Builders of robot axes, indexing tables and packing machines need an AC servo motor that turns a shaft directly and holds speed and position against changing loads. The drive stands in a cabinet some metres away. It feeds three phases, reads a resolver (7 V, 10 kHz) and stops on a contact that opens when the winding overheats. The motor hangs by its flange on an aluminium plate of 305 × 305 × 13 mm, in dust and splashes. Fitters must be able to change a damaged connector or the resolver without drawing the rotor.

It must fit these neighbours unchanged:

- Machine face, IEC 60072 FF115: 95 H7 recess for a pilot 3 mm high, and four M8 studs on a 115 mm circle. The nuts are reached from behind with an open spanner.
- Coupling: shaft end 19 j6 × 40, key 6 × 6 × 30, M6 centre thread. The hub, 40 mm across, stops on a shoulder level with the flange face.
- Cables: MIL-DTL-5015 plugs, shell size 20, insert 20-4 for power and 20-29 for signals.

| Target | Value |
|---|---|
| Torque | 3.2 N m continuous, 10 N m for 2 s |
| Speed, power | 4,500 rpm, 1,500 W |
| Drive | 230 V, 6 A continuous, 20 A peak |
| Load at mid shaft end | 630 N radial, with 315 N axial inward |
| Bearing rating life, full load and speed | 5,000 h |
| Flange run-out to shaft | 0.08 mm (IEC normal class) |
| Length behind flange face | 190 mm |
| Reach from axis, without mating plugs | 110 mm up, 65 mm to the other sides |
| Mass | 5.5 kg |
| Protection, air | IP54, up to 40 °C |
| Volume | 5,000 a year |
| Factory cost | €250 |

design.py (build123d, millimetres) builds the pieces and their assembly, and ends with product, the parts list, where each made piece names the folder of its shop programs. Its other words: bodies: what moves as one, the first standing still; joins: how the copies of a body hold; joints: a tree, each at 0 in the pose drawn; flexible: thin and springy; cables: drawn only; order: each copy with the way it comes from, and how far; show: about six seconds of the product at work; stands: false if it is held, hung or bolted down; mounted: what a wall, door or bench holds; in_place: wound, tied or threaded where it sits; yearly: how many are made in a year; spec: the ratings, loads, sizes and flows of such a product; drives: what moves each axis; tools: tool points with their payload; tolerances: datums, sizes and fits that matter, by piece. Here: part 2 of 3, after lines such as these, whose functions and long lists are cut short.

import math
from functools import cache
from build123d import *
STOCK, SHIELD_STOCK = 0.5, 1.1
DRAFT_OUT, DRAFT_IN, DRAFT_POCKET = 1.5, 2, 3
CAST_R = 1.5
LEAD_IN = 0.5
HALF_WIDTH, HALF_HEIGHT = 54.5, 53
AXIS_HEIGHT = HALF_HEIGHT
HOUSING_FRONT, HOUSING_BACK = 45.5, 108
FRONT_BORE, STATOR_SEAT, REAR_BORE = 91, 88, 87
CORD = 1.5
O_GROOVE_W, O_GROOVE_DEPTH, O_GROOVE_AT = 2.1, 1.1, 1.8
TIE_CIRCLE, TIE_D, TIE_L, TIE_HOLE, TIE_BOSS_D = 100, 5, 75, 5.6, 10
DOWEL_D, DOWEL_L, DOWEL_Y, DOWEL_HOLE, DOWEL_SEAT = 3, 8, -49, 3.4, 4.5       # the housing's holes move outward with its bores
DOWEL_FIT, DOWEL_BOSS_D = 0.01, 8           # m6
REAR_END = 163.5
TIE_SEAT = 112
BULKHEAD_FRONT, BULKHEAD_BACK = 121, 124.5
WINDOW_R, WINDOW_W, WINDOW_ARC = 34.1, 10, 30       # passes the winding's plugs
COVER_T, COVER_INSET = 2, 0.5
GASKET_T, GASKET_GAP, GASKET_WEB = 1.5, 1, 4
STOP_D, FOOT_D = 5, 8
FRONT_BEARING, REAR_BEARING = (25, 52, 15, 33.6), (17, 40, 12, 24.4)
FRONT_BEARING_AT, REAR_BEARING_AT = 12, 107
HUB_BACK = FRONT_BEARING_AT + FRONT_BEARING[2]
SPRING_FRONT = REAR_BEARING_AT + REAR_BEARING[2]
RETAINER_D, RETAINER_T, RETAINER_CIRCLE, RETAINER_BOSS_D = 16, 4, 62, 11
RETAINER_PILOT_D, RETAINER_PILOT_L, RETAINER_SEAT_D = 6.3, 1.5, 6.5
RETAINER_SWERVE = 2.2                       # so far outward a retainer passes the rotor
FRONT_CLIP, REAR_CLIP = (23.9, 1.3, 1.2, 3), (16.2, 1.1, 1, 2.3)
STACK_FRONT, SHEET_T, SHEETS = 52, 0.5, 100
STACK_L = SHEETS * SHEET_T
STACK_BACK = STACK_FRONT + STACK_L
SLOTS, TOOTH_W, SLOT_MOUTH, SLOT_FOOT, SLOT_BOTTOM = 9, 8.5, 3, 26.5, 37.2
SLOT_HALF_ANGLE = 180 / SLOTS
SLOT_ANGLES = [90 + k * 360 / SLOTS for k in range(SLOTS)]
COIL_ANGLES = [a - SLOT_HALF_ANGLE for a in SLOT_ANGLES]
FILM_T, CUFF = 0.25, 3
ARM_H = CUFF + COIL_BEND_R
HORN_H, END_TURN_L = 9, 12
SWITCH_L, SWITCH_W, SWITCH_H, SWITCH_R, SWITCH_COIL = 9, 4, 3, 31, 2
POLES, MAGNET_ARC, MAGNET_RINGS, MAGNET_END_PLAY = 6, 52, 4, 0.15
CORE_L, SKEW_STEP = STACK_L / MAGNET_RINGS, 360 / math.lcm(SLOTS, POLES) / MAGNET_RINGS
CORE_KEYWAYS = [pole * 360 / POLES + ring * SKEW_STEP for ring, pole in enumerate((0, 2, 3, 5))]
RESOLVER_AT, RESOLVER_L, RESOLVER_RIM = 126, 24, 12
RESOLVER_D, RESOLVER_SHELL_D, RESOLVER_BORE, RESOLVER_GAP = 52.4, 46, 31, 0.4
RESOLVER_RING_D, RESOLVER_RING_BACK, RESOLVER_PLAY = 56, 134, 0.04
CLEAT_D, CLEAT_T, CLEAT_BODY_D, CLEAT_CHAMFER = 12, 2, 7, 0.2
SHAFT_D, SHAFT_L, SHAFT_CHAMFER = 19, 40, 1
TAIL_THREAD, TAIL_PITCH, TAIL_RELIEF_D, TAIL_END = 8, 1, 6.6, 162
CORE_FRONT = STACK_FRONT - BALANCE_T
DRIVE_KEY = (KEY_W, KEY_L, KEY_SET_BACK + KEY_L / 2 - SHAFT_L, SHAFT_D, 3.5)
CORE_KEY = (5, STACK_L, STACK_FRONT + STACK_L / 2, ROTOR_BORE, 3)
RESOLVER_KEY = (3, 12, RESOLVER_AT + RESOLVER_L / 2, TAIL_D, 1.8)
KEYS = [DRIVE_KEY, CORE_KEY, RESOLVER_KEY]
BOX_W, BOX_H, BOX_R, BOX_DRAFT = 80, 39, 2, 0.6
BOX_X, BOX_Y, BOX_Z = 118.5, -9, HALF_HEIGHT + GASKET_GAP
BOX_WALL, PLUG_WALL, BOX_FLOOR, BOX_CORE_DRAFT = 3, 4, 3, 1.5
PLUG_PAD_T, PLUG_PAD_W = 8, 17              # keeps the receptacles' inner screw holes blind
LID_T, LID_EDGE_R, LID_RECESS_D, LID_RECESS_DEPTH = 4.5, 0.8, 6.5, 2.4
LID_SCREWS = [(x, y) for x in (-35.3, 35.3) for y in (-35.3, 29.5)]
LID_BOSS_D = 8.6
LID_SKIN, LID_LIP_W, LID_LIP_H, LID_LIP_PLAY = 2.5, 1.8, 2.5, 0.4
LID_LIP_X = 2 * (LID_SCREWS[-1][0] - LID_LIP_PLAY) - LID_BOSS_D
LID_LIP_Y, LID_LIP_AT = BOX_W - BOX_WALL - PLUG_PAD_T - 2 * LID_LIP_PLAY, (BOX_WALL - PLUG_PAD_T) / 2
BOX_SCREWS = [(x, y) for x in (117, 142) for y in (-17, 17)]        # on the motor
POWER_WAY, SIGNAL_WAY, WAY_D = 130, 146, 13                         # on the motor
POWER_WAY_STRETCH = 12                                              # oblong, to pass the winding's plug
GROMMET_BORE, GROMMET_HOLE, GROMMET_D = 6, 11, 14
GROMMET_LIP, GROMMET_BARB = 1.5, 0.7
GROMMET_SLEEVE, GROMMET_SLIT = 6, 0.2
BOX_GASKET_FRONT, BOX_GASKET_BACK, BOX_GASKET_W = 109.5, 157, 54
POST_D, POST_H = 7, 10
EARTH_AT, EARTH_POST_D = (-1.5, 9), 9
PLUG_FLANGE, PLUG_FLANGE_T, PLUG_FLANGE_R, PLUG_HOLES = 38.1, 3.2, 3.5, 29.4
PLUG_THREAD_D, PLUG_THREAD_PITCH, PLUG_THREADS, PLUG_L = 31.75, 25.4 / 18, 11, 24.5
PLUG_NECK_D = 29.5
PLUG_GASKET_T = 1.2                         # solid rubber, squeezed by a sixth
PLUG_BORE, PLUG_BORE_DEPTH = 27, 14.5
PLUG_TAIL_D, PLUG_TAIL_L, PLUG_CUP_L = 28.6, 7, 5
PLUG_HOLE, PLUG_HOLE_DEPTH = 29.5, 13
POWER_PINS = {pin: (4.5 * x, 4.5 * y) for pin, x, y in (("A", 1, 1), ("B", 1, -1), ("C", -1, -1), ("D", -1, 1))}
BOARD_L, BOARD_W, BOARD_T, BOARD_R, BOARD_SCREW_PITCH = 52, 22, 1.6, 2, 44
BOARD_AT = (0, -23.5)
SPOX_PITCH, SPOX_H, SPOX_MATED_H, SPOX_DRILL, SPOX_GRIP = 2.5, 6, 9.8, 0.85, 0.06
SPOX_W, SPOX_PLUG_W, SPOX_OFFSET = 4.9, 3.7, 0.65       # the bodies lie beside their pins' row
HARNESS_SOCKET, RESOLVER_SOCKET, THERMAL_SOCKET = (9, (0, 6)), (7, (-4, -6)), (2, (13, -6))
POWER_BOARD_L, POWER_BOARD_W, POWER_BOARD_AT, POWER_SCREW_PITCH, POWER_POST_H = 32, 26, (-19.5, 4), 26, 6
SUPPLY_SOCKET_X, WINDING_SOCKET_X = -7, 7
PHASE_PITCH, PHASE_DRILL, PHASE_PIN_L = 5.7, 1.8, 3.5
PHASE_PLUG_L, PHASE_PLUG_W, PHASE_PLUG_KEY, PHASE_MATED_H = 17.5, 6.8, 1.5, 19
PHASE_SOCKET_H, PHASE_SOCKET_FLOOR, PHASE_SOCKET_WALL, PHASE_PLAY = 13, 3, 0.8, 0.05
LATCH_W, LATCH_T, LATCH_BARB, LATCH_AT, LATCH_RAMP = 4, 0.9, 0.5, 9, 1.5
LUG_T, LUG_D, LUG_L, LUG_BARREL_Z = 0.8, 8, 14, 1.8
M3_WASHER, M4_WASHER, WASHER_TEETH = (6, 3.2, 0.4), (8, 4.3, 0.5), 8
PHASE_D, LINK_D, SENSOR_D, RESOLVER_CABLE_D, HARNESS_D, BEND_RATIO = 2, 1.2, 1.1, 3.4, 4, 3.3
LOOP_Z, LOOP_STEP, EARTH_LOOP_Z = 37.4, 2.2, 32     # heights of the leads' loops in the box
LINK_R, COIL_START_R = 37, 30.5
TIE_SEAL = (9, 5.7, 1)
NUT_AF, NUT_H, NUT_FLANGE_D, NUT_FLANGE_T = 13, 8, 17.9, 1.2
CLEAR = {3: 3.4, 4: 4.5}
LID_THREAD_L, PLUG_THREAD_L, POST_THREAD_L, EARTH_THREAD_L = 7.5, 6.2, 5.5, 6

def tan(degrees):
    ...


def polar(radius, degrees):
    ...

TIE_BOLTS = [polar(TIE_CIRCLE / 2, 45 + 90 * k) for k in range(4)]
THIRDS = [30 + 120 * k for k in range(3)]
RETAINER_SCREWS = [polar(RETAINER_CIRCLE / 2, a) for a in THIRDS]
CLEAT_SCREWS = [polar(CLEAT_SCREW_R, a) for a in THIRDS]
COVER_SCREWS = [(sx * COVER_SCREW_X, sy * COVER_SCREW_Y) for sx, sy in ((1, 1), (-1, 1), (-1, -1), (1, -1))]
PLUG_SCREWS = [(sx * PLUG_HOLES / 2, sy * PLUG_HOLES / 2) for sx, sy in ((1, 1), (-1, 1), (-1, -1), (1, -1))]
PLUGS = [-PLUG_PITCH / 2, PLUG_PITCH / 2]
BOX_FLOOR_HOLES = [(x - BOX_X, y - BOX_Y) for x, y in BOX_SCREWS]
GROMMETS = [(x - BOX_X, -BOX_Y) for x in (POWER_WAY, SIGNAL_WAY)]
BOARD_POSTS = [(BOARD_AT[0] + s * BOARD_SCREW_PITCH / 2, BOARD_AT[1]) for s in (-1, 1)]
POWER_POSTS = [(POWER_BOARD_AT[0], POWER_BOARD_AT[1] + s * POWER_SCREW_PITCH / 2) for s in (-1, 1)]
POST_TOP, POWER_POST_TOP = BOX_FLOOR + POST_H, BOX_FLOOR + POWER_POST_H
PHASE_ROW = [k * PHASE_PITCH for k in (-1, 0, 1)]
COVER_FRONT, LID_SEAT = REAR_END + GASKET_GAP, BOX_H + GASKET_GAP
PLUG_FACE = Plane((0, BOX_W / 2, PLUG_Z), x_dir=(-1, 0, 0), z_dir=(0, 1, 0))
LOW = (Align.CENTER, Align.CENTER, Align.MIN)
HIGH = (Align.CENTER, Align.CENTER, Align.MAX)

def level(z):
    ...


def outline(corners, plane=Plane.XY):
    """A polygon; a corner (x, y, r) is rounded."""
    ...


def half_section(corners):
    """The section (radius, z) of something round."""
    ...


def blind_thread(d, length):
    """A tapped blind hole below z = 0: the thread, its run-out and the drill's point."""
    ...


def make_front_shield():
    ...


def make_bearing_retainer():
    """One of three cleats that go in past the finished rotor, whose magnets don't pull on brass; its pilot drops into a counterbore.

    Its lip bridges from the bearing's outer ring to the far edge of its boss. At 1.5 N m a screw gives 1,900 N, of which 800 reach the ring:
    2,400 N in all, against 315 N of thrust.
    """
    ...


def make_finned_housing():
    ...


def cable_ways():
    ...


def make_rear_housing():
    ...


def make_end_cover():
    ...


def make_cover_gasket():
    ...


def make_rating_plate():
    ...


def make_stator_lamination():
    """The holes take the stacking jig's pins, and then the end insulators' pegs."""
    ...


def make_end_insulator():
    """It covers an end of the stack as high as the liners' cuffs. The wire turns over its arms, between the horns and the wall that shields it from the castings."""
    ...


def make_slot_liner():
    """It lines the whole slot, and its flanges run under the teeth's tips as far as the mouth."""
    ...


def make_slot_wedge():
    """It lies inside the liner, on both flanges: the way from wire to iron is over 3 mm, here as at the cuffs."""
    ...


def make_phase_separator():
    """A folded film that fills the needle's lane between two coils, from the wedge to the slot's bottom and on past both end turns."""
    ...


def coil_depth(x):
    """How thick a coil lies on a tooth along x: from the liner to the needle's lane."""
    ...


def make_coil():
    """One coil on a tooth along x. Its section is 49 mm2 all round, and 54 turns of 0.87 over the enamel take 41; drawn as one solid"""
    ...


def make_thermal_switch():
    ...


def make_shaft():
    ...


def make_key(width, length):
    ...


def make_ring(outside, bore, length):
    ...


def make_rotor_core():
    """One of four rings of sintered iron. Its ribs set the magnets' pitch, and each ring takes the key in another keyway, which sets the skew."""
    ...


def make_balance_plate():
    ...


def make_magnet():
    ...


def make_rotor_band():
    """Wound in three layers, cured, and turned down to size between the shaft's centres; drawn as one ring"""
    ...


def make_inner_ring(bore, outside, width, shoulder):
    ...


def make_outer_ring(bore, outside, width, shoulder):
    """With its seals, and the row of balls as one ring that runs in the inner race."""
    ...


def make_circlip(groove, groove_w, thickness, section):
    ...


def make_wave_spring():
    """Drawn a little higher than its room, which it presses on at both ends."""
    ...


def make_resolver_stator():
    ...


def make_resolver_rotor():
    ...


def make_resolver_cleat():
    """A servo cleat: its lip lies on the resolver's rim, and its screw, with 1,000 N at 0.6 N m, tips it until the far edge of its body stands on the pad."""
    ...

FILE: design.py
# Terminal box

def box_room(inset=0):
    """The box's hollow at its rim, between the bosses of the lid's screws and the receptacles' pad."""
    half, boss = BOX_W / 2, LID_BOSS_D / 2 + inset
    near, far, side = BOX_WALL + inset - half, half - PLUG_WALL - inset, half - BOX_WALL - inset
    x, y0, y1 = LID_SCREWS[-1][0] - boss, LID_SCREWS[0][1] + boss, LID_SCREWS[1][1] - boss
    pad, face = PLUG_PAD_W / 2 + inset, half - PLUG_PAD_T - inset
    right = [(x, near, BOX_R), (x, y0, 3), (side, y0, BOX_R), (side, y1, BOX_R), (x, y1, 3), (x, far, BOX_R), (pad + 2, far, BOX_R), (pad, face, 3)]
    return right + [(-x, y, r) for x, y, r in reversed(right)]


@cache
def box_casting():
    with BuildPart() as casting:
        # the receptacles' side carries stock
        with BuildSketch(level(BOX_H)):
            with Locations((0, STOCK * 0.8)):
                RectangleRounded(BOX_W, BOX_W + STOCK * 1.6, BOX_R)
        extrude(amount=-BOX_H, taper=BOX_DRAFT)
        fillet(casting.edges().group_by(Axis.Z)[0], 1)
        extrude(outline(box_room(), level(BOX_H)), BOX_FLOOR - BOX_H, taper=BOX_CORE_DRAFT, mode=Mode.SUBTRACT)
        with BuildSketch(level(BOX_FLOOR)):
            with Locations(*BOARD_POSTS):
                Circle(POST_D / 2)
            with Locations(EARTH_AT):
                Circle(EARTH_POST_D / 2)
        extrude(amount=POST_H, taper=DRAFT_IN)
        with BuildSketch(level(BOX_FLOOR)):
            with Locations(*POWER_POSTS):
                Circle(POST_D / 2)
        extrude(amount=POWER_POST_H, taper=DRAFT_IN)
        fillet(casting.edges().filter_by_position(Axis.Z, BOX_FLOOR - 0.1, BOX_FLOOR + 0.1), 0.8)
        # the oblong hole of the power grommet
        with BuildSketch(), Locations(GROMMETS[0]):
            SlotCenterToCenter(POWER_WAY_STRETCH, GROMMET_HOLE, rotation=90)
        extrude(amount=BOX_FLOOR, taper=-DRAFT_POCKET, mode=Mode.SUBTRACT)
        # the lid's collars, and the feet
        with BuildSketch(level(BOX_H)):
            with Locations(*LID_SCREWS):
                Circle(STOP_D / 2)
        extrude(amount=GASKET_GAP, taper=DRAFT_POCKET)
        with BuildSketch():
            with Locations(*BOX_FLOOR_HOLES):
                Circle(FOOT_D / 2)
        extrude(amount=-GASKET_GAP, taper=DRAFT_POCKET)
    return casting.part


def make_terminal_box():
    with BuildPart() as box:
        add(box_casting())
        split(bisect_by=PLUG_FACE, keep=Keep.BOTTOM)
        with Locations(PLUG_FACE), Locations(*[(x, 0) for x in PLUGS]):
            Cylinder(PLUG_HOLE / 2, PLUG_HOLE_DEPTH, align=HIGH, mode=Mode.SUBTRACT)
            with Locations(*PLUG_SCREWS):
                add(blind_thread(3, PLUG_THREAD_L), mode=Mode.SUBTRACT)
        with Locations(level(LID_SEAT)), Locations(*LID_SCREWS):
            add(blind_thread(3, LID_THREAD_L), mode=Mode.SUBTRACT)
        with Locations(level(POST_TOP)):
            with Locations(*BOARD_POSTS):
                add(blind_thread(3, POST_THREAD_L), mode=Mode.SUBTRACT)
            with Locations(EARTH_AT):
                add(blind_thread(4, EARTH_THREAD_L), mode=Mode.SUBTRACT)
        with Locations(level(POWER_POST_TOP)), Locations(*POWER_POSTS):
            add(blind_thread(3, POST_THREAD_L), mode=Mode.SUBTRACT)
        with Locations(level(BOX_FLOOR)), Locations(*BOX_FLOOR_HOLES):
            Cylinder(CLEAR[4] / 2, BOX_FLOOR + GASKET_GAP, align=HIGH, mode=Mode.SUBTRACT)
        with Locations(GROMMETS[1]):
            Cylinder(GROMMET_HOLE / 2, BOX_FLOOR, align=LOW, mode=Mode.SUBTRACT)
    return box.part


def make_lid():
    with BuildPart() as lid:
        with BuildSketch():
            RectangleRounded(BOX_W, BOX_W, BOX_R)
        extrude(amount=LID_T, taper=DRAFT_IN)
        fillet(lid.edges().group_by(Axis.Z)[-1], LID_EDGE_R)
        # a lip that centres it between the box's walls and bosses, and the hollow inside the lip
        with BuildSketch(), Locations((0, LID_LIP_AT)):
            RectangleRounded(LID_LIP_X, LID_LIP_Y, LID_LIP_W + CAST_R)
        extrude(amount=-LID_LIP_H, taper=DRAFT_POCKET)
        fillet(lid.faces().filter_by(Plane.XY).sort_by(Axis.Z)[1].inner_wires()[0].edges(), 0.5)
        with BuildSketch(level(-LID_LIP_H)), Locations((0, LID_LIP_AT)):
            RectangleRounded(LID_LIP_X - 2 * LID_LIP_W, LID_LIP_Y - 2 * LID_LIP_W, CAST_R)
        extrude(amount=LID_LIP_H + LID_T - LID_SKIN, taper=DRAFT_POCKET, mode=Mode.SUBTRACT)
        fillet(lid.faces().filter_by(Plane.XY).filter_by_position(Axis.Z, 1, LID_T - LID_SKIN + 0.01).edges(), 1)
        with BuildSketch(level(LID_T)):
            with Locations(*LID_SCREWS):
                Circle(LID_RECESS_D / 2)
        extrude(amount=-LID_RECESS_DEPTH, taper=DRAFT_POCKET, mode=Mode.SUBTRACT)
        with BuildSketch(level(LID_T - LID_RECESS_DEPTH)):
            with Locations(*LID_SCREWS):
                Circle(CLEAR[3] / 2 + 0.1)
        extrude(amount=LID_RECESS_DEPTH - LID_T, taper=DRAFT_POCKET, mode=Mode.SUBTRACT)
    return lid.part


def make_lid_gasket():
    with BuildPart() as gasket:
        with BuildSketch():
            RectangleRounded(BOX_W, BOX_W, BOX_R)
            add(outline(box_room(LID_LIP_PLAY / 2)), mode=Mode.SUBTRACT)
            with Locations(*LID_SCREWS):
                Circle(STOP_D / 2, mode=Mode.SUBTRACT)
        extrude(amount=GASKET_T)
    return gasket.part


def make_box_gasket():
    with BuildPart() as gasket:
        with BuildSketch():
            with Locations(((BOX_GASKET_FRONT + BOX_GASKET_BACK) / 2, 0)):
                RectangleRounded(BOX_GASKET_BACK - BOX_GASKET_FRONT, BOX_GASKET_W, GASKET_WEB)
            with Locations(((POWER_WAY + SIGNAL_WAY) / 2, 0)):
                SlotCenterToCenter(SIGNAL_WAY - POWER_WAY, WAY_D, mode=Mode.SUBTRACT)
            add(cable_ways(), mode=Mode.SUBTRACT)
            with Locations(*BOX_SCREWS):
                Circle(FOOT_D / 2, mode=Mode.SUBTRACT)
        extrude(amount=GASKET_T)
    return gasket.part


def make_grommet(stretch=0):
    """It snaps into the box's floor, and its sleeve lines the cable way. It is slit, and goes round its leads once their plugs have passed the hole."""
    bore, neck, r, top = GROMMET_BORE / 2, GROMMET_HOLE / 2, GROMMET_D / 2, BOX_FLOOR + GROMMET_LIP
    section = [(bore, -GROMMET_SLEEVE, 0.6), (neck, -GROMMET_SLEEVE, 1), (neck, -3 * GROMMET_BARB), (neck + GROMMET_BARB, 0), (neck, 0),
               (neck, BOX_FLOOR), (r, BOX_FLOOR), (r, top, 1), (bore, top, 0.6)]
    with BuildPart() as grommet:
        end = outline(section, Plane.XZ.offset(-stretch / 2))
        revolve(end, Axis((0, stretch / 2, 0), (0, 0, 1)), 180 if stretch else 360)
        if stretch:
            extrude(end, stretch / 2, dir=(0, -1, 0))
            mirror(about=Plane.YZ)
            mirror(about=Plane.XZ)
        Box(GROMMET_SLIT, GROMMET_D + stretch, 4 * GROMMET_SLEEVE, align=(Align.CENTER, Align.MIN, Align.CENTER), mode=Mode.SUBTRACT)
    return grommet.part


def plug_flange():
    with BuildSketch() as flange:
        RectangleRounded(PLUG_FLANGE, PLUG_FLANGE, PLUG_FLANGE_R)
        with Locations(*PLUG_SCREWS):
            Circle(1.6, mode=Mode.SUBTRACT)
    return flange.sketch


def make_receptacle(pins, pin_d):
    """Its thread is drawn as rings, and its insert and contacts as one with the shell"""
    crest, depth, floor = PLUG_THREAD_D / 2, 0.55 * PLUG_THREAD_PITCH, PLUG_L - PLUG_BORE_DEPTH
    start = PLUG_L - 0.5 - PLUG_THREADS * PLUG_THREAD_PITCH
    ridges = [(crest - depth * low, start + (k + at) * PLUG_THREAD_PITCH) for k in range(PLUG_THREADS) for at, low in ((0.1, 1), (0.45, 0), (0.6, 0), (0.95, 1))]
    with BuildPart() as receptacle:
        extrude(plug_flange(), PLUG_FLANGE_T)
        revolve(half_section([(0, -PLUG_TAIL_L), (PLUG_TAIL_D / 2 - LEAD_IN, -PLUG_TAIL_L), (PLUG_TAIL_D / 2, LEAD_IN - PLUG_TAIL_L), (PLUG_TAIL_D / 2, 1), (PLUG_NECK_D / 2, 1),
                              (PLUG_NECK_D / 2, start - 0.3), *ridges, (crest - depth - 0.2, PLUG_L), (PLUG_BORE / 2, PLUG_L), (PLUG_BORE / 2, floor), (0, floor)]), Axis.Z)
        # polarising key, pins and solder cups
        with Locations((0, PLUG_BORE / 2, floor)):
            Box(2.4, 2.4, PLUG_BORE_DEPTH - 1, align=LOW)
        with Locations(*pins):
            with Locations(level(floor)):
                Cylinder(pin_d / 2, PLUG_BORE_DEPTH - 3, align=LOW)
            with Locations(level(-PLUG_TAIL_L)):
                Cylinder(pin_d / 2 + 0.5, PLUG_CUP_L, align=HIGH)
    return receptacle.part


def make_power_receptacle():
    return make_receptacle(POWER_PINS.values(), 2.4)


def make_feedback_receptacle():
    return make_receptacle([(0, 0), *[polar(4.8, 72 * k + 90) for k in range(5)], *[polar(9.4, (k + 0.5) * 360 / 11 + 90) for k in range(11)]], 1.6)


def make_receptacle_gasket():
    with BuildPart() as gasket:
        extrude(plug_flange(), PLUG_GASKET_T)
        Hole(PLUG_HOLE / 2)
    return gasket.part


def socket_pins(poles, at=(0, 0)):
    return [(at[0] + (k - (poles - 1) / 2) * SPOX_PITCH, at[1]) for k in range(poles)]


def make_signal_board():
    with BuildPart() as board:
        with BuildSketch():
            RectangleRounded(BOARD_L, BOARD_W, BOARD_R)
            with GridLocations(BOARD_SCREW_PITCH, 0, 2, 1):
                Circle(1.6, mode=Mode.SUBTRACT)
            with Locations(*[pin for socket in (HARNESS_SOCKET, RESOLVER_SOCKET, THERMAL_SOCKET) for pin in socket_pins(*socket)]):
                Circle(SPOX_DRILL / 2, mode=Mode.SUBTRACT)
        extrude(amount=BOARD_T)
    return board.part


def make_socket(poles):
    """Molex 5267 header; the slot in its wall keys the plug."""
    row = (poles - 1) * SPOX_PITCH
    with BuildPart() as socket:
        with Locations((0, SPOX_OFFSET, 0)):
            Box(row + 4.9, SPOX_W, SPOX_H, align=LOW)
        with Locations((0, SPOX_OFFSET, 2)):
            Box(row + 3.3, SPOX_PLUG_W, SPOX_H, align=LOW, mode=Mode.SUBTRACT)
        with Locations((0, SPOX_OFFSET + SPOX_W / 2, 3)):
            Box(1.6, 2, SPOX_H, align=LOW, mode=Mode.SUBTRACT)
        with Locations(*socket_pins(poles)):
            Cylinder(0.35, 3.4, align=HIGH)
    return socket.part


def make_plug(poles):
    """Molex 5264 housing, as it sits in its header."""
    row = (poles - 1) * SPOX_PITCH
    with BuildPart() as plug:
        with Locations((0, SPOX_OFFSET, 2)):
            Box(row + 3.3, SPOX_PLUG_W + SPOX_GRIP, SPOX_MATED_H - 2, align=LOW)
        with Locations((0, SPOX_OFFSET, SPOX_MATED_H)):
            Box(row + 4.8, SPOX_PLUG_W + SPOX_GRIP, 1, align=HIGH)
        with Locations((0, SPOX_OFFSET + SPOX_PLUG_W / 2, 3.2)):
            Box(1.4, SPOX_W - SPOX_PLUG_W, SPOX_H - 2, align=LOW)
    return plug.part


def make_power_board():
    with BuildPart() as board:
        with BuildSketch():
            RectangleRounded(POWER_BOARD_W, POWER_BOARD_L, BOARD_R)
            with GridLocations(0, POWER_SCREW_PITCH, 1, 2):
                Circle(1.6, mode=Mode.SUBTRACT)
            with Locations(*[(x, y) for x in (SUPPLY_SOCKET_X, WINDING_SOCKET_X) for y in PHASE_ROW]):
                Circle(PHASE_DRILL / 2, mode=Mode.SUBTRACT)
        extrude(amount=BOARD_T)
    return board.part


def phase_plug_outline(z, play=0):
    """One corner is cut off, so that the plug goes in one way only."""
    x, y = PHASE_PLUG_W / 2 + play, PHASE_PLUG_L / 2 + play
    return outline([(-x, -y), (x, -y), (x, y), (PHASE_PLUG_KEY - x, y), (-x, y - PHASE_PLUG_KEY)], level(z))


def make_phase_socket():
    """A single-row Mega-Fit header, its three keyed wells drawn as one"""
    wall = PHASE_PLAY + PHASE_SOCKET_WALL
    side = PHASE_PLUG_W / 2 + wall
    with BuildPart() as socket:
        Box(2 * side, PHASE_PLUG_L + 2 * wall, PHASE_SOCKET_H, align=LOW)
        extrude(phase_plug_outline(PHASE_SOCKET_FLOOR, PHASE_PLAY), PHASE_SOCKET_H, mode=Mode.SUBTRACT)
        extrude(half_section([(side, LATCH_AT), (side + LATCH_BARB, LATCH_AT), (side, LATCH_AT + LATCH_RAMP)]), LATCH_W / 2, both=True)
        with Locations(*[(0, y) for y in PHASE_ROW]):
            Box(1.1, 1.1, PHASE_PIN_L, align=HIGH)
    return socket.part


def make_phase_plug():
    """As it sits in its socket, with its latch under the socket's ramp."""
    body = PHASE_PLUG_W / 2
    hook, catch, top = body + 2 * PHASE_PLAY + PHASE_SOCKET_WALL, LATCH_AT - PHASE_PLAY, PHASE_MATED_H
    arm = hook + LATCH_BARB
    with BuildPart() as plug:
        extrude(phase_plug_outline(PHASE_SOCKET_FLOOR), top - PHASE_SOCKET_FLOOR)
        extrude(half_section([(body, top), (body, top - LATCH_T), (arm, top - LATCH_T), (arm, catch), (hook, catch), (arm, catch - LATCH_RAMP),
                              (arm + LATCH_T, catch - LATCH_RAMP), (arm + LATCH_T, top)]), LATCH_W / 2, both=True)
    return plug.part


def make_earth_lug():
    with BuildPart() as lug:
        with BuildSketch():
            Circle(LUG_D / 2)
            Rectangle(3, LUG_L - 4, align=(Align.CENTER, Align.MIN))
            Circle(2.15, mode=Mode.SUBTRACT)
        extrude(amount=LUG_T)
        with BuildSketch(Plane((0, LUG_L, LUG_BARREL_Z), z_dir=(0, -1, 0))):
            Circle(1.9)
        extrude(amount=6)
    return lug.part


# Fasteners and seals

def make_cap_screw(d, length):
    head, key = {3: (5.5, 2.5), 4: (7, 3), 5: (8.5, 4)}[d]
    with BuildPart() as screw:
        revolve(half_section([(0, -length), (0.38 * d, -length), (d / 2, 0.12 * d - length), (d / 2, 0), (head / 2, 0), (head / 2, 0.9 * d), (head / 2 - 0.08 * d, d), (0, d)]), Axis.Z)
        with BuildSketch(level(d)):
            RegularPolygon(key / 2, 6, major_radius=False)
        extrude(amount=-0.55 * d, mode=Mode.SUBTRACT)
    return screw.part


def make_pan_screw(d, length):
    head, high = {3: (5.6, 2.4), 4: (8, 3.1)}[d]
    with BuildPart() as screw:
        revolve(half_section([(0, -length), (0.38 * d, -length), (d / 2, 0.12 * d - length), (d / 2, 0), (head / 2, 0), (head / 2, high, 0.55 * high), (0, high)]), Axis.Z)
        for turn in (0, 90):
            recess = outline([(-0.2 * d, 0.4 * high), (0.2 * d, 0.4 * high), (0.52 * d, high), (-0.52 * d, high)], Plane.XZ.rotated((0, 0, turn)))
            extrude(recess, 0.12 * d, both=True, mode=Mode.SUBTRACT)
    return screw.part


def make_tie_seal():
    """A steel washer with a rubber lip that closes on the bolt; the lip is left out"""
    return make_ring(*TIE_SEAL)


def make_lock_washer(outside, bore, thickness):
    """DIN 6797 A, its teeth pressed flat."""
    with BuildPart() as washer:
        add(make_ring(outside, bore, thickness))
        with PolarLocations(outside / 2, WASHER_TEETH):
            Box(outside / 4, 0.15 * outside, thickness, align=LOW, mode=Mode.SUBTRACT)
    return washer.part


def make_tail_nut():
    """A plain DIN 6923 flange nut; at 6 N m it holds the keyed rotor of the resolver on its shoulder with 3,700 N."""
    bore, flat, flange = TAIL_THREAD / 2, NUT_AF / 2, NUT_FLANGE_D / 2
    with BuildPart() as nut:
        with BuildSketch():
            RegularPolygon(flat, 6, major_radius=False)
        extrude(amount=NUT_H)
        revolve(half_section([(0, 0), (flange, 0), (flange, NUT_FLANGE_T), (flat - 1, 2 * NUT_FLANGE_T), (0, 2 * NUT_FLANGE_T)]), Axis.Z)
        revolve(half_section([(bore, 0), (flange + 1, 0), (flange + 1, NUT_H - 4), (flat - 1, NUT_H), (bore, NUT_H)]), Axis.Z, mode=Mode.INTERSECT)
    return nut.part


def make_dowel():
    with BuildPart() as dowel:
        Cylinder((DOWEL_D + DOWEL_FIT) / 2, DOWEL_L, align=LOW)
        chamfer(dowel.edges().filter_by(GeomType.CIRCLE), 0.3)
    return dowel.part


def make_o_ring(bore):
    with BuildPart() as ring:
        Torus((bore + CORD) / 2, CORD / 2)
    return ring.part


# Places

MOTOR = Location(Plane((0, 0, AXIS_HEIGHT), x_dir=(0, 1, 0), z_dir=(1, 0, 0)))
BOX = Pos(BOX_X, BOX_Y, AXIS_HEIGHT + BOX_Z)
BOARD = BOX * Pos(*BOARD_AT, POST_TOP)
POWER_BOARD = BOX * Pos(*POWER_BOARD_AT, POWER_POST_TOP)
SUPPLY_SOCKET, WINDING_SOCKET = [POWER_BOARD * Pos(x, 0, BOARD_T) for x in (SUPPLY_SOCKET_X, WINDING_SOCKET_X)]
EARTH_LUG = BOX * Pos(*EARTH_AT, POST_TOP) * Rot(0, 0, 180)
LID = BOX * Pos(0, 0, LID_SEAT)
POWER_PLUG, FEEDBACK_PLUG = [BOX * Pos(x, 0, 0) * Location(PLUG_FACE) * Pos(0, 0, GASKET_GAP) for x in PLUGS]
STACK_MIDDLE, WINDING_BACK = STACK_FRONT + STACK_L / 2, STACK_BACK + END_TURN_L
CORE_TURNS = [90 - angle for angle in CORE_KEYWAYS]
POLE_ANGLES = [[turn + pole * 360 / POLES for pole in range(POLES)] for turn in CORE_TURNS]
SQUEEZE = (GASKET_T - GASKET_GAP) / 2
O_RING_AT = O_GROOVE_AT + O_GROOVE_W / 2
FRONT_O_RING, REAR_O_RING = FRONT_BORE - 3, REAR_BORE - 3


def on_axis(z, turn=0, at=(0, 0)):
    return MOTOR * Pos(*at, z) * Rot(0, 0, turn)


def on_end_turn(coil, radius):
    """On the sloping back of a coil's rear end turn."""
    return on_axis(STACK_BACK + ARM_H + coil_depth(radius), COIL_ANGLES[coil]) * Pos(radius, 0, 0) * Rot(0, -SLOT_HALF_ANGLE, 0)


def in_keyway(width, length, middle, d, depth):
    return Pos(middle, 0, AXIS_HEIGHT + d / 2 - depth)


def on_board(socket):
    return BOARD * Pos(*socket[1], BOARD_T)


if __name__ == "__main__":
    stator_sheet, core, balance_plate, magnet = make_stator_lamination(), make_rotor_core(), make_balance_plate(), make_magnet()
    insulator, liner, wedge, coil, separator = make_end_insulator(), make_slot_liner(), make_slot_wedge(), make_coil(), make_phase_separator()
    retainer, cleat, dowel, plug_gasket = make_bearing_retainer(), make_resolver_cleat(), make_dowel(), make_receptacle_gasket()
    phase_socket, phase_plug = make_phase_socket(), make_phase_plug()

    tie_bolt, tie_seal, washer_m3, washer_m4 = make_cap_screw(TIE_D, TIE_L), make_tie_seal(), make_lock_washer(*M3_WASHER), make_lock_washer(*M4_WASHER)
    cap_m4x12, cap_m4x10, cap_m3x12 = make_cap_screw(4, 12), make_cap_screw(4, 10), make_cap_screw(3, 12)
    pan_m3x10, pan_m3x8, pan_m3x6 = make_pan_screw(3, 10), make_pan_screw(3, 8), make_pan_screw(3, 6)
    assembly = Compound(children=[
        MOTOR * make_front_shield(),  # Front shield-1
        MOTOR * make_finned_housing(),  # Finned housing-1
        MOTOR * make_rear_housing(),  # Rear housing-1
        on_axis(REAR_END - SQUEEZE) * make_cover_gasket(),  # Cover gasket-1
        on_axis(COVER_FRONT) * make_end_cover(),  # End cover-1
        *[on_axis(COVER_FRONT + COVER_T, at=p) * washer_m3 for p in COVER_SCREWS],  # Cover washer
        *[on_axis(COVER_FRONT + COVER_T + M3_WASHER[2], at=p) * pan_m3x8 for p in COVER_SCREWS],  # Cover screw
        on_axis(COVER_FRONT + COVER_T) * make_rating_plate(),  # Rating plate-1
        on_axis(HOUSING_FRONT + O_RING_AT) * make_o_ring(FRONT_O_RING),  # Front O-ring-1
        on_axis(HOUSING_BACK - O_RING_AT) * make_o_ring(REAR_O_RING),  # Rear O-ring-1
        *[on_axis(z, at=(0, DOWEL_Y)) * dowel for z in (HOUSING_FRONT - DOWEL_L / 2, HOUSING_BACK - DOWEL_L / 2)],  # Dowel
        *[on_axis(TIE_SEAT, at=p) * tie_seal for p in TIE_BOLTS],  # Tie seal
        *[on_axis(TIE_SEAT + TIE_SEAL[2], at=p) * tie_bolt for p in TIE_BOLTS],  # Tie bolt
        *[on_axis(STACK_FRONT + k * SHEET_T) * stator_sheet for k in range(SHEETS)],  # Stator lamination
        *[on_axis(z, COIL_ANGLES[0]) * Rot(flip, 0, 0) * insulator for z, flip in ((STACK_FRONT, 180), (STACK_BACK, 0))],  # End insulator
        *[on_axis(STACK_MIDDLE, a) * liner for a in SLOT_ANGLES],  # Slot liner
        *[on_axis(STACK_MIDDLE, a) * Pos(SLOT_FOOT + FILM_T, 0, 0) * Rot(0, 90, 0) * wedge for a in SLOT_ANGLES],  # Slot wedge
        *[on_axis(STACK_MIDDLE, a) * coil for a in COIL_ANGLES],  # Coil
        *[on_axis(STACK_MIDDLE, a) * separator for a in SLOT_ANGLES],  # Phase separator
        on_end_turn(SWITCH_COIL, SWITCH_R) * make_thermal_switch(),  # Thermal switch-1
        MOTOR * make_shaft(),  # Shaft-1
        in_keyway(*DRIVE_KEY) * make_key(*DRIVE_KEY[:2]),  # Key-1
        in_keyway(*CORE_KEY) * make_key(*CORE_KEY[:2]),  # Core key-1
        in_keyway(*RESOLVER_KEY) * make_key(*RESOLVER_KEY[:2]),  # Resolver key-1
        *[on_axis(z) * balance_plate for z in (CORE_FRONT, STACK_BACK)],  # Balance plate
        *[on_axis(STACK_FRONT + ring * CORE_L, turn) * core for ring, turn in enumerate(CORE_TURNS)],  # Rotor core
        *[on_axis(STACK_FRONT + ring * CORE_L + MAGNET_END_PLAY, a - MAGNET_ARC / 2) * magnet for ring in range(MAGNET_RINGS) for a in POLE_ANGLES[ring]],  # Magnet
        on_axis(STACK_FRONT) * make_rotor_band(),  # Rotor band-1
        on_axis(FRONT_BEARING_AT) * make_inner_ring(*FRONT_BEARING),  # Front bearing inner ring-1
        on_axis(FRONT_BEARING_AT) * make_outer_ring(*FRONT_BEARING),  # Front bearing outer ring-1
        on_axis(FRONT_BEARING_AT - FRONT_CLIP[2]) * make_circlip(*FRONT_CLIP),  # Front circlip-1
        *[on_axis(HUB_BACK, at=p) * retainer for p in RETAINER_SCREWS],  # Bearing retainer
        *[on_axis(HUB_BACK + RETAINER_T, at=p) * cap_m4x12 for p in RETAINER_SCREWS],  # Retainer screw
        on_axis(REAR_BEARING_AT) * make_inner_ring(*REAR_BEARING),  # Rear bearing inner ring-1
        on_axis(REAR_BEARING_AT) * make_outer_ring(*REAR_BEARING),  # Rear bearing outer ring-1
        on_axis(SPRING_FRONT) * make_circlip(*REAR_CLIP),  # Rear circlip-1
        on_axis((SPRING_FRONT + BULKHEAD_FRONT) / 2) * make_wave_spring(),  # Wave spring-1
        on_axis(RESOLVER_AT) * make_resolver_stator(),  # Resolver stator-1
        on_axis(RESOLVER_AT) * make_resolver_rotor(),  # Resolver rotor-1
        on_axis(RESOLVER_AT + RESOLVER_L) * make_tail_nut(),  # Tail nut-1
        *[on_axis(RESOLVER_AT + RESOLVER_RIM, at=p) * cleat for p in CLEAT_SCREWS],  # Resolver cleat
        *[on_axis(RESOLVER_AT + RESOLVER_RIM + CLEAT_T, at=p) * cap_m3x12 for p in CLEAT_SCREWS],  # Cleat screw
        Pos(0, 0, AXIS_HEIGHT + HALF_HEIGHT - SQUEEZE) * make_box_gasket(),  # Box gasket-1
        BOX * make_terminal_box(),  # Terminal box-1
        *[BOX * Pos(*p, BOX_FLOOR) * washer_m4 for p in BOX_FLOOR_HOLES],  # Box washer
        *[BOX * Pos(*p, BOX_FLOOR + M4_WASHER[2]) * cap_m4x10 for p in BOX_FLOOR_HOLES],  # Box screw
        BOX * Pos(*GROMMETS[0], 0) * make_grommet(POWER_WAY_STRETCH),  # Power grommet-1
        BOX * Pos(*GROMMETS[1], 0) * make_grommet(),  # Grommet-1
        EARTH_LUG * make_earth_lug(),  # Earth lug-1
        EARTH_LUG * Pos(0, 0, LUG_T) * washer_m4,  # Earth washer-1
        EARTH_LUG * Pos(0, 0, LUG_T + M4_WASHER[2]) * make_pan_screw(4, 6),  # Earth screw-1
        POWER_BOARD * make_power_board(),  # Power board-1
        SUPPLY_SOCKET * phase_socket,  # Supply socket-1
        WINDING_SOCKET * phase_socket,  # Winding socket-1
        SUPPLY_SOCKET * phase_plug,  # Supply plug-1
        WINDING_SOCKET * phase_plug,  # Winding plug-1
        BOARD * make_signal_board(),  # Signal board-1
        *[BOX * Pos(*p, top + BOARD_T) * pan_m3x6 for posts, top in ((BOARD_POSTS, POST_TOP), (POWER_POSTS, POWER_POST_TOP)) for p in posts],  # Board screw
        on_board(HARNESS_SOCKET) * make_socket(HARNESS_SOCKET[0]),  # Harness socket-1
        on_board(RESOLVER_SOCKET) * make_socket(RESOLVER_SOCKET[0]),  # Resolver socket-1
        on_board(THERMAL_SOCKET) * make_socket(THERMAL_SOCKET[0]),  # Thermal socket-1
        on_board(HARNESS_SOCKET) * make_plug(HARNESS_SOCKET[0]),  # Harness plug-1
        on_board(RESOLVER_SOCKET) * make_plug(RESOLVER_SOCKET[0]),  # Resolver plug-1
        on_board(THERMAL_SOCKET) * make_plug(THERMAL_SOCKET[0]),  # Thermal plug-1
        *[plug * Pos(0, 0, -(GASKET_GAP + PLUG_GASKET_T) / 2) * plug_gasket for plug in (POWER_PLUG, FEEDBACK_PLUG)],  # Receptacle gasket
        POWER_PLUG * make_power_receptacle(),  # Power receptacle-1
        FEEDBACK_PLUG * make_feedback_receptacle(),  # Feedback receptacle-1
        *[plug * Pos(*p, PLUG_FLANGE_T) * washer_m3 for plug in (POWER_PLUG, FEEDBACK_PLUG) for p in PLUG_SCREWS],  # Receptacle washer
        *[plug * Pos(*p, PLUG_FLANGE_T + M3_WASHER[2]) * pan_m3x10 for plug in (POWER_PLUG, FEEDBACK_PLUG) for p in PLUG_SCREWS],  # Receptacle screw
        LID * Pos(0, 0, SQUEEZE - GASKET_T) * make_lid_gasket(),  # Lid gasket-1
        LID * make_lid(),  # Lid-1
        *[LID * Pos(*p, LID_T - LID_RECESS_DEPTH) * washer_m3 for p in LID_SCREWS],  # Lid washer
        *[LID * Pos(*p, LID_T - LID_RECESS_DEPTH + M3_WASHER[2]) * pan_m3x8 for p in LID_SCREWS],  # Lid screw
    ])


def copies(name, count, first=1):
    return [f"{name}-{k}" for k in range(first, first + count)]


def made(folder, material, finish):
    return {"folder": folder, "material": material, "finish": finish}


def bought(name, material, finish, **more):
    return {"bought": name, "material": material, "finish": finish, **more}


def put(names, way, travel):
    return {"put": [names] if isinstance(names, str) else names, "from": way, "travel": travel}


def one_by_one(names, way, travel):
    return [put(name, way, travel) for name in names]


def spot(place, *at):
    return (place * Pos(*at)).position


def cable(d, finish, points):
    return {"d": d, "finish": finish, "through": [["frame", list(at), list(way)] for at, way in points]}


def lead(d, finish, *corners):
    """A lead along straight runs, bent at each corner to BEND_RATIO diameters."""
    corners = [Vector(c) for c in corners]
    ways = [(b - a).normalized() for a, b in zip(corners, corners[1:])]
    points = [(corners[0], ways[0])]
    for corner, before, after in zip(corners[1:], ways, ways[1:]):
        reach = BEND_RATIO * d * tan(before.get_angle(after) / 2)
        points += [(corner - before * reach, before), (corner + after * reach, after)]
    return cable(d, finish, [*points, (corners[-1], ways[-1])])


def link(start, end, lane):
    """A sleeved link from coil to coil, laced behind the rear end turns; coils are counted on past a full turn."""
    a, b = [COIL_ANGLES[0] + k * 360 / SLOTS for k in (start, end)]
    sense, steps = math.copysign(1, b - a), abs(end - start) * 2
    way = lambda angle: (0, *polar(sense, angle + 90))
    ends = [(spot(on_end_turn(k % SLOTS, LINK_R - 3), 0, side * sense, LINK_D / 2), way(angle)) for k, angle, side in ((start, a, 1), (end, b, -1))]
    run = [a + (b - a) * k / steps for k in range(1, steps)]
    return cable(LINK_D, "copper", [ends[0], *[(spot(MOTOR, *polar(LINK_R, angle), WINDING_BACK + (lane + 1) * LINK_D), way(angle)) for angle in run], ends[1]])


def over_slot(slot, height, radius=COIL_START_R):
    """Behind a slot's separator."""
    return spot(MOTOR, *polar(radius, SLOT_ANGLES[slot]), WINDING_BACK + height)


def cup(pin):
    return spot(POWER_PLUG, *POWER_PINS[pin], -PLUG_TAIL_L - PLUG_CUP_L)


def winding_lead(phase, *first):
    """From a coil's end, through the window and the grommet, and by a slack loop to the winding's plug."""
    y, end = PHASE_ROW[phase], spot(WINDING_SOCKET, 0, PHASE_ROW[phase], PHASE_MATED_H)
    top = spot(BOX, 0, 0, LOOP_Z).Z
    return lead(PHASE_D, PHASE_COLOURS[phase], *first, (POWER_WAY, y, AXIS_HEIGHT + WINDOW_R), (POWER_WAY, y, top), (end.X, end.Y, top), end)


def supply_lead(phase, pin, lane, aside=0):
    """From a solder cup of the power receptacle to the supply's plug."""
    start, end = cup(pin), spot(SUPPLY_SOCKET, 0, PHASE_ROW[phase], PHASE_MATED_H)
    y, top = start.Y - BEND_RATIO * PHASE_D - 0.1, spot(BOX, 0, 0, LOOP_Z + lane * LOOP_STEP).Z
    return lead(PHASE_D, PHASE_COLOURS[phase], start, (start.X, y, start.Z), (start.X + aside, y, top), (end.X, end.Y, top), end)


def earth_lead():
    """It is the last to go taut if the receptacle is torn out: it has 31 mm of slack, and the phases' leads 16 to 24."""
    start, end, reach = spot(EARTH_LUG, 0, LUG_L, LUG_BARREL_Z), cup("D"), BEND_RATIO * PHASE_D + 0.1
    top = spot(BOX, 0, 0, EARTH_LOOP_Z).Z
    return lead(PHASE_D, "#8fae2a plastic", start, start - Vector(0, reach, 0), (start.X, start.Y - reach, top), (start.X, end.Y - reach, top),
                end - Vector(0, reach, 0), end)


def plug_top(socket, along=0):
    return spot(on_board(socket), along, SPOX_OFFSET, SPOX_MATED_H)


def resolver_cable():
    """Up through the grommet, and round the harness to its plug."""
    end, top = plug_top(RESOLVER_SOCKET), spot(BOX, 0, 0, LOOP_Z).Z
    return lead(RESOLVER_CABLE_D, "grey plastic", (SIGNAL_WAY, 0.9, AXIS_HEIGHT + RESOLVER_SHELL_D / 2), (SIGNAL_WAY, 0.9, top), (SIGNAL_WAY - 3, -25, top),
                (end.X, end.Y, top), end)


def harness():
    """From its plug, between the two grommets, to the cups of the feedback receptacle."""
    start, end = plug_top(HARNESS_SOCKET), spot(FEEDBACK_PLUG, 0, 0, -PLUG_TAIL_L - PLUG_CUP_L)
    return lead(HARNESS_D, "grey plastic", start, start + Vector(0, 0, 16), (end.X, -11, start.Z + 12), end)


def thermal_lead(side):
    """Round the hub, through the window beside the phases' leads, and up with the resolver's cable."""
    apart, end = side * 0.6, plug_top(THERMAL_SOCKET, -side * SPOX_PITCH / 2)
    start, x, y, z = spot(on_end_turn(SWITCH_COIL, SWITCH_R), apart, -SWITCH_L / 2, SWITCH_H / 2), SIGNAL_WAY - apart, -10.5, AXIS_HEIGHT + WINDOW_R - 3 + apart
    return lead(SENSOR_D, "white plastic", start, over_slot(SWITCH_COIL - 1, SENSOR_D, SWITCH_R + apart), (WINDING_BACK + 2, y, z),
                (RESOLVER_RING_BACK, y, z), (x, -1.9, z + 4), (x, -1.9, end.Z + 6), end + Vector(0, 0, 6), end)


FRONT, REAR, UP, DOWN, SIDE = [-1, 0, 0], [1, 0, 0], [0, 0, 1], [0, 0, -1], [0, 1, 0]
STATOR_SHEETS, CORES, MAGNETS = copies("Stator lamination", SHEETS), copies("Rotor core", MAGNET_RINGS), copies("Magnet", POLES * MAGNET_RINGS)
LINERS, WEDGES, COIL_NAMES, SEPARATORS = [copies(name, SLOTS) for name in ("Slot liner", "Slot wedge", "Coil", "Phase separator")]
KEY_NAMES = ["Key", "Core key", "Resolver key"]
PAINT, SHEET_STEEL, RESOLVER = "#0d0c10 paint", "electrical steel M400-50A", "frameless resolver size 21 with keyway, 2 poles, 7 V 10 kHz, ratio 0.5"
LOCK_WASHER, SMALL_LOCK_WASHER = "toothed lock washer DIN 6797 A 4.3", "toothed lock washer DIN 6797 A 3.2"
SOCKETS = {"Harness": HARNESS_SOCKET, "Resolver": RESOLVER_SOCKET, "Thermal": THERMAL_SOCKET}
PHASE_SOCKETS, PHASE_COLOURS = ["Supply", "Winding"], ["white plastic", "red plastic", "black plastic"]


def outward(degrees, by=1):
    return [0, *polar(by, degrees)]


def magnet_ring(ring):
    """Glued on a jig whose step sets the magnets midway along their core."""
    return {"group": f"ring {ring + 1}", "steps": [
        {"put": [CORES[ring]]}, *[put(MAGNETS[ring * POLES + pole], outward(a), 10) for pole, a in enumerate(POLE_ANGLES[ring])]]}


product = {
    "name": "AC servo motor",
    "yearly": 5000,
    "pieces": {
        # The closed motor is sprayed, screws and all, with its face, shaft and receptacles' threads masked, so every joint is bare metal on bare metal.
        "Front shield": made("front_shield", "aluminium A356", PAINT),
        "Finned housing": made("finned_housing", "aluminium 6063-T6", PAINT),
        "Rear housing": made("rear_housing", "aluminium A380", PAINT),
        "End cover": made("end_cover", "aluminium 5052-H32", PAINT),
        "Rating plate": made("rating_plate", "aluminium 5052-H32", "aluminium"),
        "Terminal box": made("terminal_box", "aluminium A380", PAINT),
        "Lid": made("lid", "aluminium A380", PAINT),
        "Shaft": made("shaft", "steel C45", "steel"),
        "Stator lamination": made("stator_lamination", SHEET_STEEL, "steel"),
        "End insulator": made("end_insulator", "PPS-GF40", "#6b5a3a plastic"),
        "Rotor core": made("rotor_core", "sintered steel", "steel"),
        "Balance plate": made("balance_plate", "brass C260", "brass"),
        "Slot liner": {**made("slot_liner", "PET", "white plastic"), "flexible": True},
        "Slot wedge": {**made("slot_wedge", "PET", "white plastic"), "flexible": True},
        "Phase separator": {**made("phase_separator", "PET", "white plastic"), "flexible": True},
        "Bearing retainer": made("bearing_retainer", "brass C360", "brass"),
        "Resolver cleat": made("resolver_cleat", "free-cutting steel 11SMnPb30", "zinc steel"),
        "Cover gasket": made("cover_gasket", "foam", "black rubber"),
        "Box gasket": made("box_gasket", "foam", "black rubber"),
        "Lid gasket": made("lid_gasket", "foam", "black rubber"),
        "Signal board": made("signal_board", "FR4", "green plastic"),
        "Power board": made("power_board", "FR4", "green plastic"),
        "Coil": bought("enamelled copper wire 0.8 mm, grade 2, class 200, 54 turns", "copper", "copper", grams=37),
        "Magnet": bought("NdFeB N38SH arc magnet R21.2 x 3 x 12.2, 52 degrees, nickel plated", "steel", "nickel", grams=5.7),
        "Rotor band": bought("glass banding tape 0.15 mm, resin impregnated", "glass", "#c9b877 plastic", grams=4.4),
        "Thermal switch": bought("winding thermal switch 150 C, normally closed, 250 V 2.5 A, in an insulating sleeve", "PBT-GF30", "white plastic", grams=1),
        **{name: bought(f"parallel key DIN 6885 A {width}x{width}x{length:g}", "steel C45", "steel") for name, (width, length, *_) in zip(KEY_NAMES, KEYS)},
        # both bearings are 2RS C3 with FKM seals, filled for life with a polyurea ester grease for 160 C
        # balls, cage and seals are drawn as one with the outer ring
        "Front bearing inner ring": {"bought": "BEARING 6205", "grams": 34},
        "Front bearing outer ring": {"bought": "BEARING 6205", "grams": 94},
        "Rear bearing inner ring": {"bought": "BEARING 6203", "grams": 17},
        "Rear bearing outer ring": {"bought": "BEARING 6203", "grams": 48},
        "Front circlip": bought("circlip DIN 471 25x1.2", "spring steel", "blackened steel", flexible=True),
        "Rear circlip": bought("circlip DIN 471 17x1", "spring steel", "blackened steel", flexible=True),
        "Wave spring": bought("split wave spring that clings in a 40 bore, 34 inside, 0.5 thick, free height 4.2, 80 N at 2", "spring steel", "blackened steel", flexible=True),
        "Resolver stator": bought(RESOLVER, "steel", "steel", grams=165),
        "Resolver rotor": bought(RESOLVER, "steel", "copper", grams=75),
        # tail nut, retainer screws and cleat screws run free and go in wet with threadlocker, so that all their torque makes clamp
        "Tail nut": bought("flange nut DIN 6923 M8x1", "steel", "zinc steel",
                           threads=[{"male": False, "d": TAIL_THREAD, "pitch": TAIL_PITCH, "from": [0, 0, 0], "to": [0, 0, NUT_H]}]),
        "Retainer screw": {"bought": "ISO4762 M4x12", "material": "stainless steel 304", "finish": "stainless steel"},
        "Cleat screw": {"bought": "ISO4762 M3x12"},
        "Tie bolt": {"bought": "ISO4762 M5x75 with locking patch"},
        "Tie seal": bought("bonded sealing washer 5.7 x 9 x 1 for M5, FKM lip", "steel", "zinc steel"),
        "Dowel": {"bought": "ISO2338 3x8"},
        "Front O-ring": {"bought": f"ORING {FRONT_O_RING}x{CORD}", "material": "rubber FKM"},
        "Rear O-ring": {"bought": f"ORING {REAR_O_RING}x{CORD}", "material": "rubber FKM"},
        "Box screw": {"bought": "ISO4762 M4x10"},
        "Box washer": bought(LOCK_WASHER, "spring steel", "zinc steel"),
        # the small toothed washers come captive on their screws, and bite through the oxide of lid, cover and receptacles
        "Cover screw": {"bought": "ISO7045 M3x8", "finish": PAINT},
        "Lid screw": {"bought": "ISO7045 M3x8", "finish": PAINT},
        "Receptacle screw": {"bought": "ISO7045 M3x10", "finish": PAINT},
        **{f"{name} washer": bought(SMALL_LOCK_WASHER, "spring steel", PAINT) for name in ("Cover", "Lid", "Receptacle")},
        "Board screw": {"bought": "ISO7045 M3x6 with locking patch"},
        "Earth screw": {"bought": "ISO7045 M4x6"},
        "Earth washer": bought(LOCK_WASHER, "spring steel", "zinc steel"),
        "Earth lug": bought("ring terminal M4 for 1.5 mm2, tinned", "copper", "tin", grams=1),
        "Grommet": bought("slit grommet with sleeve 6 x 11 x 3", "rubber EPDM", "black rubber"),
        "Power grommet": bought("slit oval grommet with sleeve for a hole of 11 x 23 x 3", "rubber EPDM", "black rubber"),
        **{f"{name} socket": bought("socket Molex Mega-Fit, 3 poles in a row, upright, 23 A 600 V", "PA6-GF30 V0", "black plastic", grams=3) for name in PHASE_SOCKETS},
        **{f"{name} plug": bought("plug Molex Mega-Fit, 3 poles in a row, crimp contacts, 23 A 600 V", "PA6", "black plastic", grams=3) for name in PHASE_SOCKETS},
        "Power receptacle": bought("receptacle MS3102R20-4P, 4 pins, 23 A 500 V", "aluminium", "#857a55 paint", grams=42),
        "Feedback receptacle": bought("receptacle MS3102R20-29P, 17 pins, 13 A", "aluminium", "#857a55 paint", grams=46),
        "Receptacle gasket": bought("flange gasket for MS3102 shell size 20", "silicone", "black rubber"),
        **{f"{name} socket": bought(f"socket Molex Mini-SPOX 5267-{poles:02d}A, 3 A, to 105 C", "PA6", "white plastic", grams=1) for name, (poles, _) in SOCKETS.items()},
        **{f"{name} plug": bought(f"plug Molex Mini-SPOX 5264-{poles:02d} with crimp contacts, to 105 C", "PA6", "white plastic", grams=1) for name, (poles, _) in SOCKETS.items()},
    },
    "bodies": {
        "frame": ["Finned housing-1"],
        "rotor": ["Shaft-1", *[f"{name}-1" for name in KEY_NAMES], *copies("Balance plate", 2), *CORES, *MAGNETS, "Rotor band-1",
                  "Front bearing inner ring-1", "Rear bearing inner ring-1", "Front circlip-1", "Rear circlip-1", "Resolver rotor-1", "Tail nut-1"],
    },
    "joins": [
        # the stator's sheets are bonded by their baking varnish, and the stack is shrunk into the housing; the first two lie in its lead-in
        *[[a, b, "glue"] for a, b in zip(STATOR_SHEETS, STATOR_SHEETS[1:])],
        *[[sheet, "Finned housing-1", "press"] for sheet in STATOR_SHEETS[round(2 * LEAD_IN / SHEET_T):]],
        # impregnating varnish bonds the winding and its insulation to all that they touch; one neighbour of each is listed
        ["End insulator-1", STATOR_SHEETS[0], "glue"], ["End insulator-2", STATOR_SHEETS[-1], "glue"],
        *[[liner, STATOR_SHEETS[SHEETS // 2], "glue"] for liner in LINERS],
        *[[liner, other, "glue"] for others in (COIL_NAMES, WEDGES) for liner, other in zip(LINERS, others)],
        *[[film, coil, "glue"] for film, coil in zip(SEPARATORS, COIL_NAMES)],
        ["Thermal switch-1", COIL_NAMES[SWITCH_COIL], "glue"],
        *[[part, "Shaft-1", "press"] for part in (*CORES, *copies("Balance plate", 2), *[f"{name}-1" for name in KEY_NAMES],
                                                  "Front bearing inner ring-1", "Rear bearing inner ring-1")],
        *[[name, CORES[k // POLES], "glue"] for k, name in enumerate(MAGNETS)],
        *[["Rotor band-1", name, "glue"] for name in MAGNETS],
        ["Front circlip-1", "Shaft-1", "snap"], ["Rear circlip-1", "Shaft-1", "snap"],
        # the light fit only keeps each dowel in place until the housing shuts it in
        ["Dowel-1", "Front shield-1", "press"], ["Dowel-2", "Rear housing-1", "press"],
        ["Wave spring-1", "Rear housing-1", "clamp"],
        ["Rating plate-1", "End cover-1", "glue"],
        ["Grommet-1", "Terminal box-1", "snap"], ["Power grommet-1", "Terminal box-1", "snap"],
        *[[f"{name} socket-1", "Power board-1", "solder"] for name in PHASE_SOCKETS],
        *[[f"{name} plug-1", f"{name} socket-1", "snap"] for name in PHASE_SOCKETS],
        *[[f"{name} socket-1", "Signal board-1", "solder"] for name in SOCKETS],
        *[[f"{name} plug-1", f"{name} socket-1", "press"] for name in SOCKETS],
    ],
    "joints": [{"name": "shaft", "type": "hinge", "on": "frame", "moves": "rotor", "at": [0, 0, AXIS_HEIGHT], "axis": [1, 0, 0]}],
    # With the magnets at 110 C the shaft gives 3.2 N m at 4,500 rpm, 1,500 W, from 5.3 A at 195 V, and 10 N m from 18 A for 2 s.
    # Losses are then 105 W in the copper (1.25 ohms a phase, hot), 40 in iron and magnets and 12 in the seals and bearings;
    # on a plate of 305 x 305 x 13 in air of 40 C, at 0.65 K/W, the winding reaches 142 C.
    "drives": [{"joint": "shaft", "by": [STATOR_SHEETS[0], MAGNETS[0]], "rated": 3.2, "peak": 10, "speed": 27000, "brake": False}],
    "tools": [{"on": "Shaft-1", "at": [-SHAFT_L / 2, 0, AXIS_HEIGHT], "payload_kg": 64}],
    # Motor rail: three phases from the drive, 230 V, 5.3 A continuous, 18 A peak; U, V and W on pins A, B and C of the power receptacle;
    # by 1.3 mm2 (AWG 16) ETFE leads to the supply's plug, over the power board, and by the winding's plug to the star winding.
    # In that sequence the shaft turns clockwise, seen on its end (IEC 60034-8).
    # Earth: pin D of the power receptacle, 1.3 mm2 to the lug on its own post; on by the box's feet, toothed washers and screws to the frame,
    # by bare collars, toothed washers and screws to lid and cover, and by toothed washers and screws to the receptacles' plated shells.
    # Resolver rail: 7 V, 10 kHz, 50 mA from the drive's resolver input; reference, sine and cosine pairs and screen go by harness, board and resolver cable.
    # Thermal loop: 24 V, 10 mA from the drive's over-temperature input; by harness and board to the switch, which opens at 150 C and stops the drive.
    # There is no brake and no fan; fuses, current limit and stop button are in the drive's cabinet.
    # The harness ends in nine cups and the sensors' cables in their plugs' contacts; each is drawn to the middle of its connector
    "cables": [
        supply_lead(0, "B", 1, aside=4), supply_lead(1, "A", 1), supply_lead(2, "C", 0), earth_lead(),
        winding_lead(0, spot(on_end_turn(1, COIL_START_R), 0, 0, 0)),
        winding_lead(1, spot(on_end_turn(0, COIL_START_R), 0, 0, 0)),
        winding_lead(2, spot(on_end_turn(-1, COIL_START_R), 0, 0, PHASE_D / 2), over_slot(-1, PHASE_D, WINDOW_R), (WINDING_BACK + 3, 8, AXIS_HEIGHT + WINDOW_R)),
        # every third coil in series to a phase, and the star point
        *[link(first - k, first - k - 3, 1 - first) for first in (1, 0, -1) for k in (0, 3)],
        link(-5, -6, 0), link(-6, -7, 0),
        resolver_cable(), thermal_lead(1), thermal_lead(-1), harness(),
    ],
    "order": [
        {"group": "stator", "steps": [
            {"put": [STATOR_SHEETS[0]]}, *one_by_one(STATOR_SHEETS[1:], REAR, 5),
            put("End insulator-1", FRONT, 10), put("End insulator-2", REAR, 10), put(LINERS, REAR, 70),
            *[{"put": [name], "in_place": "wound"} for name in COIL_NAMES],
            put(WEDGES, REAR, 70), put(SEPARATORS, REAR, 80), put("Thermal switch-1", REAR, 10),
            # the stack stands on a mandrel with a key in a slot's mouth; the housing, at 200 C and 0.19 clear, drops along two guide rods in its tie bolts' holes
            put("Finned housing-1", REAR, 80)]},
        *[magnet_ring(ring) for ring in range(MAGNET_RINGS)],
        {"group": "rotor", "steps": [
            {"put": ["Shaft-1"]}, put("Balance plate-1", REAR, 120), put("Core key-1", UP, 20),
            *[put(f"@ring {ring + 1}", REAR, 120) for ring in range(MAGNET_RINGS)], put("Balance plate-2", REAR, 70),
            {"put": ["Rotor band-1"], "in_place": "wound"},
            put(["Front bearing inner ring-1", "Front bearing outer ring-1"], FRONT, 70), put("Front circlip-1", FRONT, 55),
            put(["Rear bearing inner ring-1", "Rear bearing outer ring-1"], REAR, 60), put("Rear circlip-1", REAR, 45), put("Resolver key-1", UP, 20)]},
        {"group": "rear end", "steps": [
            {"put": ["Rear housing-1"]}, put("Dowel-2", FRONT, 15), put("Rear O-ring-1", FRONT, 10), put("Wave spring-1", FRONT, 25)]},
        {"group": "board", "steps": [{"put": ["Signal board-1"]}, put([f"{name} socket-1" for name in SOCKETS], UP, 10)]},
        {"group": "power board", "steps": [{"put": ["Power board-1"]}, put([f"{name} socket-1" for name in PHASE_SOCKETS], UP, 10)]},
        {"put": ["Front shield-1"]}, put("Dowel-1", REAR, 15), put("Front O-ring-1", REAR, 10), put("@rotor", REAR, 100),
        *[{"put": [name], "path": [[2 * RETAINER_PILOT_L, 0, 0], outward(a, RETAINER_SWERVE), [140, 0, 0]]} for name, a in zip(copies("Bearing retainer", 3), THIRDS)],
        put(copies("Retainer screw", 3), REAR, 145),
        # the winding's two plugs stand up on their leads, and pass the window as the rear housing comes down
        put("@stator", REAR, 125), put("@rear end", REAR, 65),
        put(copies("Tie seal", 4), REAR, 55), put(copies("Tie bolt", 4), REAR, 130),
        put(["Resolver stator-1", "Resolver rotor-1"], REAR, 40), put("Tail nut-1", REAR, 20),
        # Keys and dowels bring the resolver within 5 degrees of zero when its cable points up. Direct current from U to V locks the rotor,
        # the resolver's stator is trimmed until it reads zero, and only then are the cleats tightened.
        put(copies("Resolver cleat", 3), REAR, 30), put(copies("Cleat screw", 3), REAR, 40),
        put("Box gasket-1", UP, 10), put("Terminal box-1", UP, 10), put(copies("Box washer", 4), UP, 45), put(copies("Box screw", 4), UP, 50),
        put(["Power grommet-1", "Grommet-1"], UP, 50),
        put("@power board", UP, 40), put("@board", UP, 35), put(copies("Board screw", 4), UP, 45),
        # each receptacle comes with its leads, plug and lug on it, and these pass its hole
        put(copies("Receptacle gasket", 2), SIDE, 10), put(["Power receptacle-1", "Feedback receptacle-1"], SIDE, 20),
        put(copies("Receptacle washer", 8), SIDE, 35), put(copies("Receptacle screw", 8), SIDE, 35),
        put("Earth lug-1", UP, 35), put("Earth washer-1", UP, 35), put("Earth screw-1", UP, 40),
        put([f"{name} plug-1" for name in (*SOCKETS, *PHASE_SOCKETS)], UP, 30),
        put("Lid gasket-1", UP, 10), put("Lid-1", UP, 10), put(copies("Lid washer", 4), UP, 15), put(copies("Lid screw", 4), UP, 15),
        put("Cover gasket-1", REAR, 10), put("End cover-1", REAR, 10), put(copies("Cover washer", 4), REAR, 15), put(copies("Cover screw", 4), REAR, 15),
        # after painting
        put("Rating plate-1", REAR, 10), put("Key-1", UP, 10),
    ],
    "show": [{"move": {"shaft": 90}, "seconds": 0.8}, {"move": {"shaft": 180}, "seconds": 0.8}, {"move": {"shaft": -90}, "seconds": 1.2},
             {"move": {"shaft": 1440}, "seconds": 3.2}],
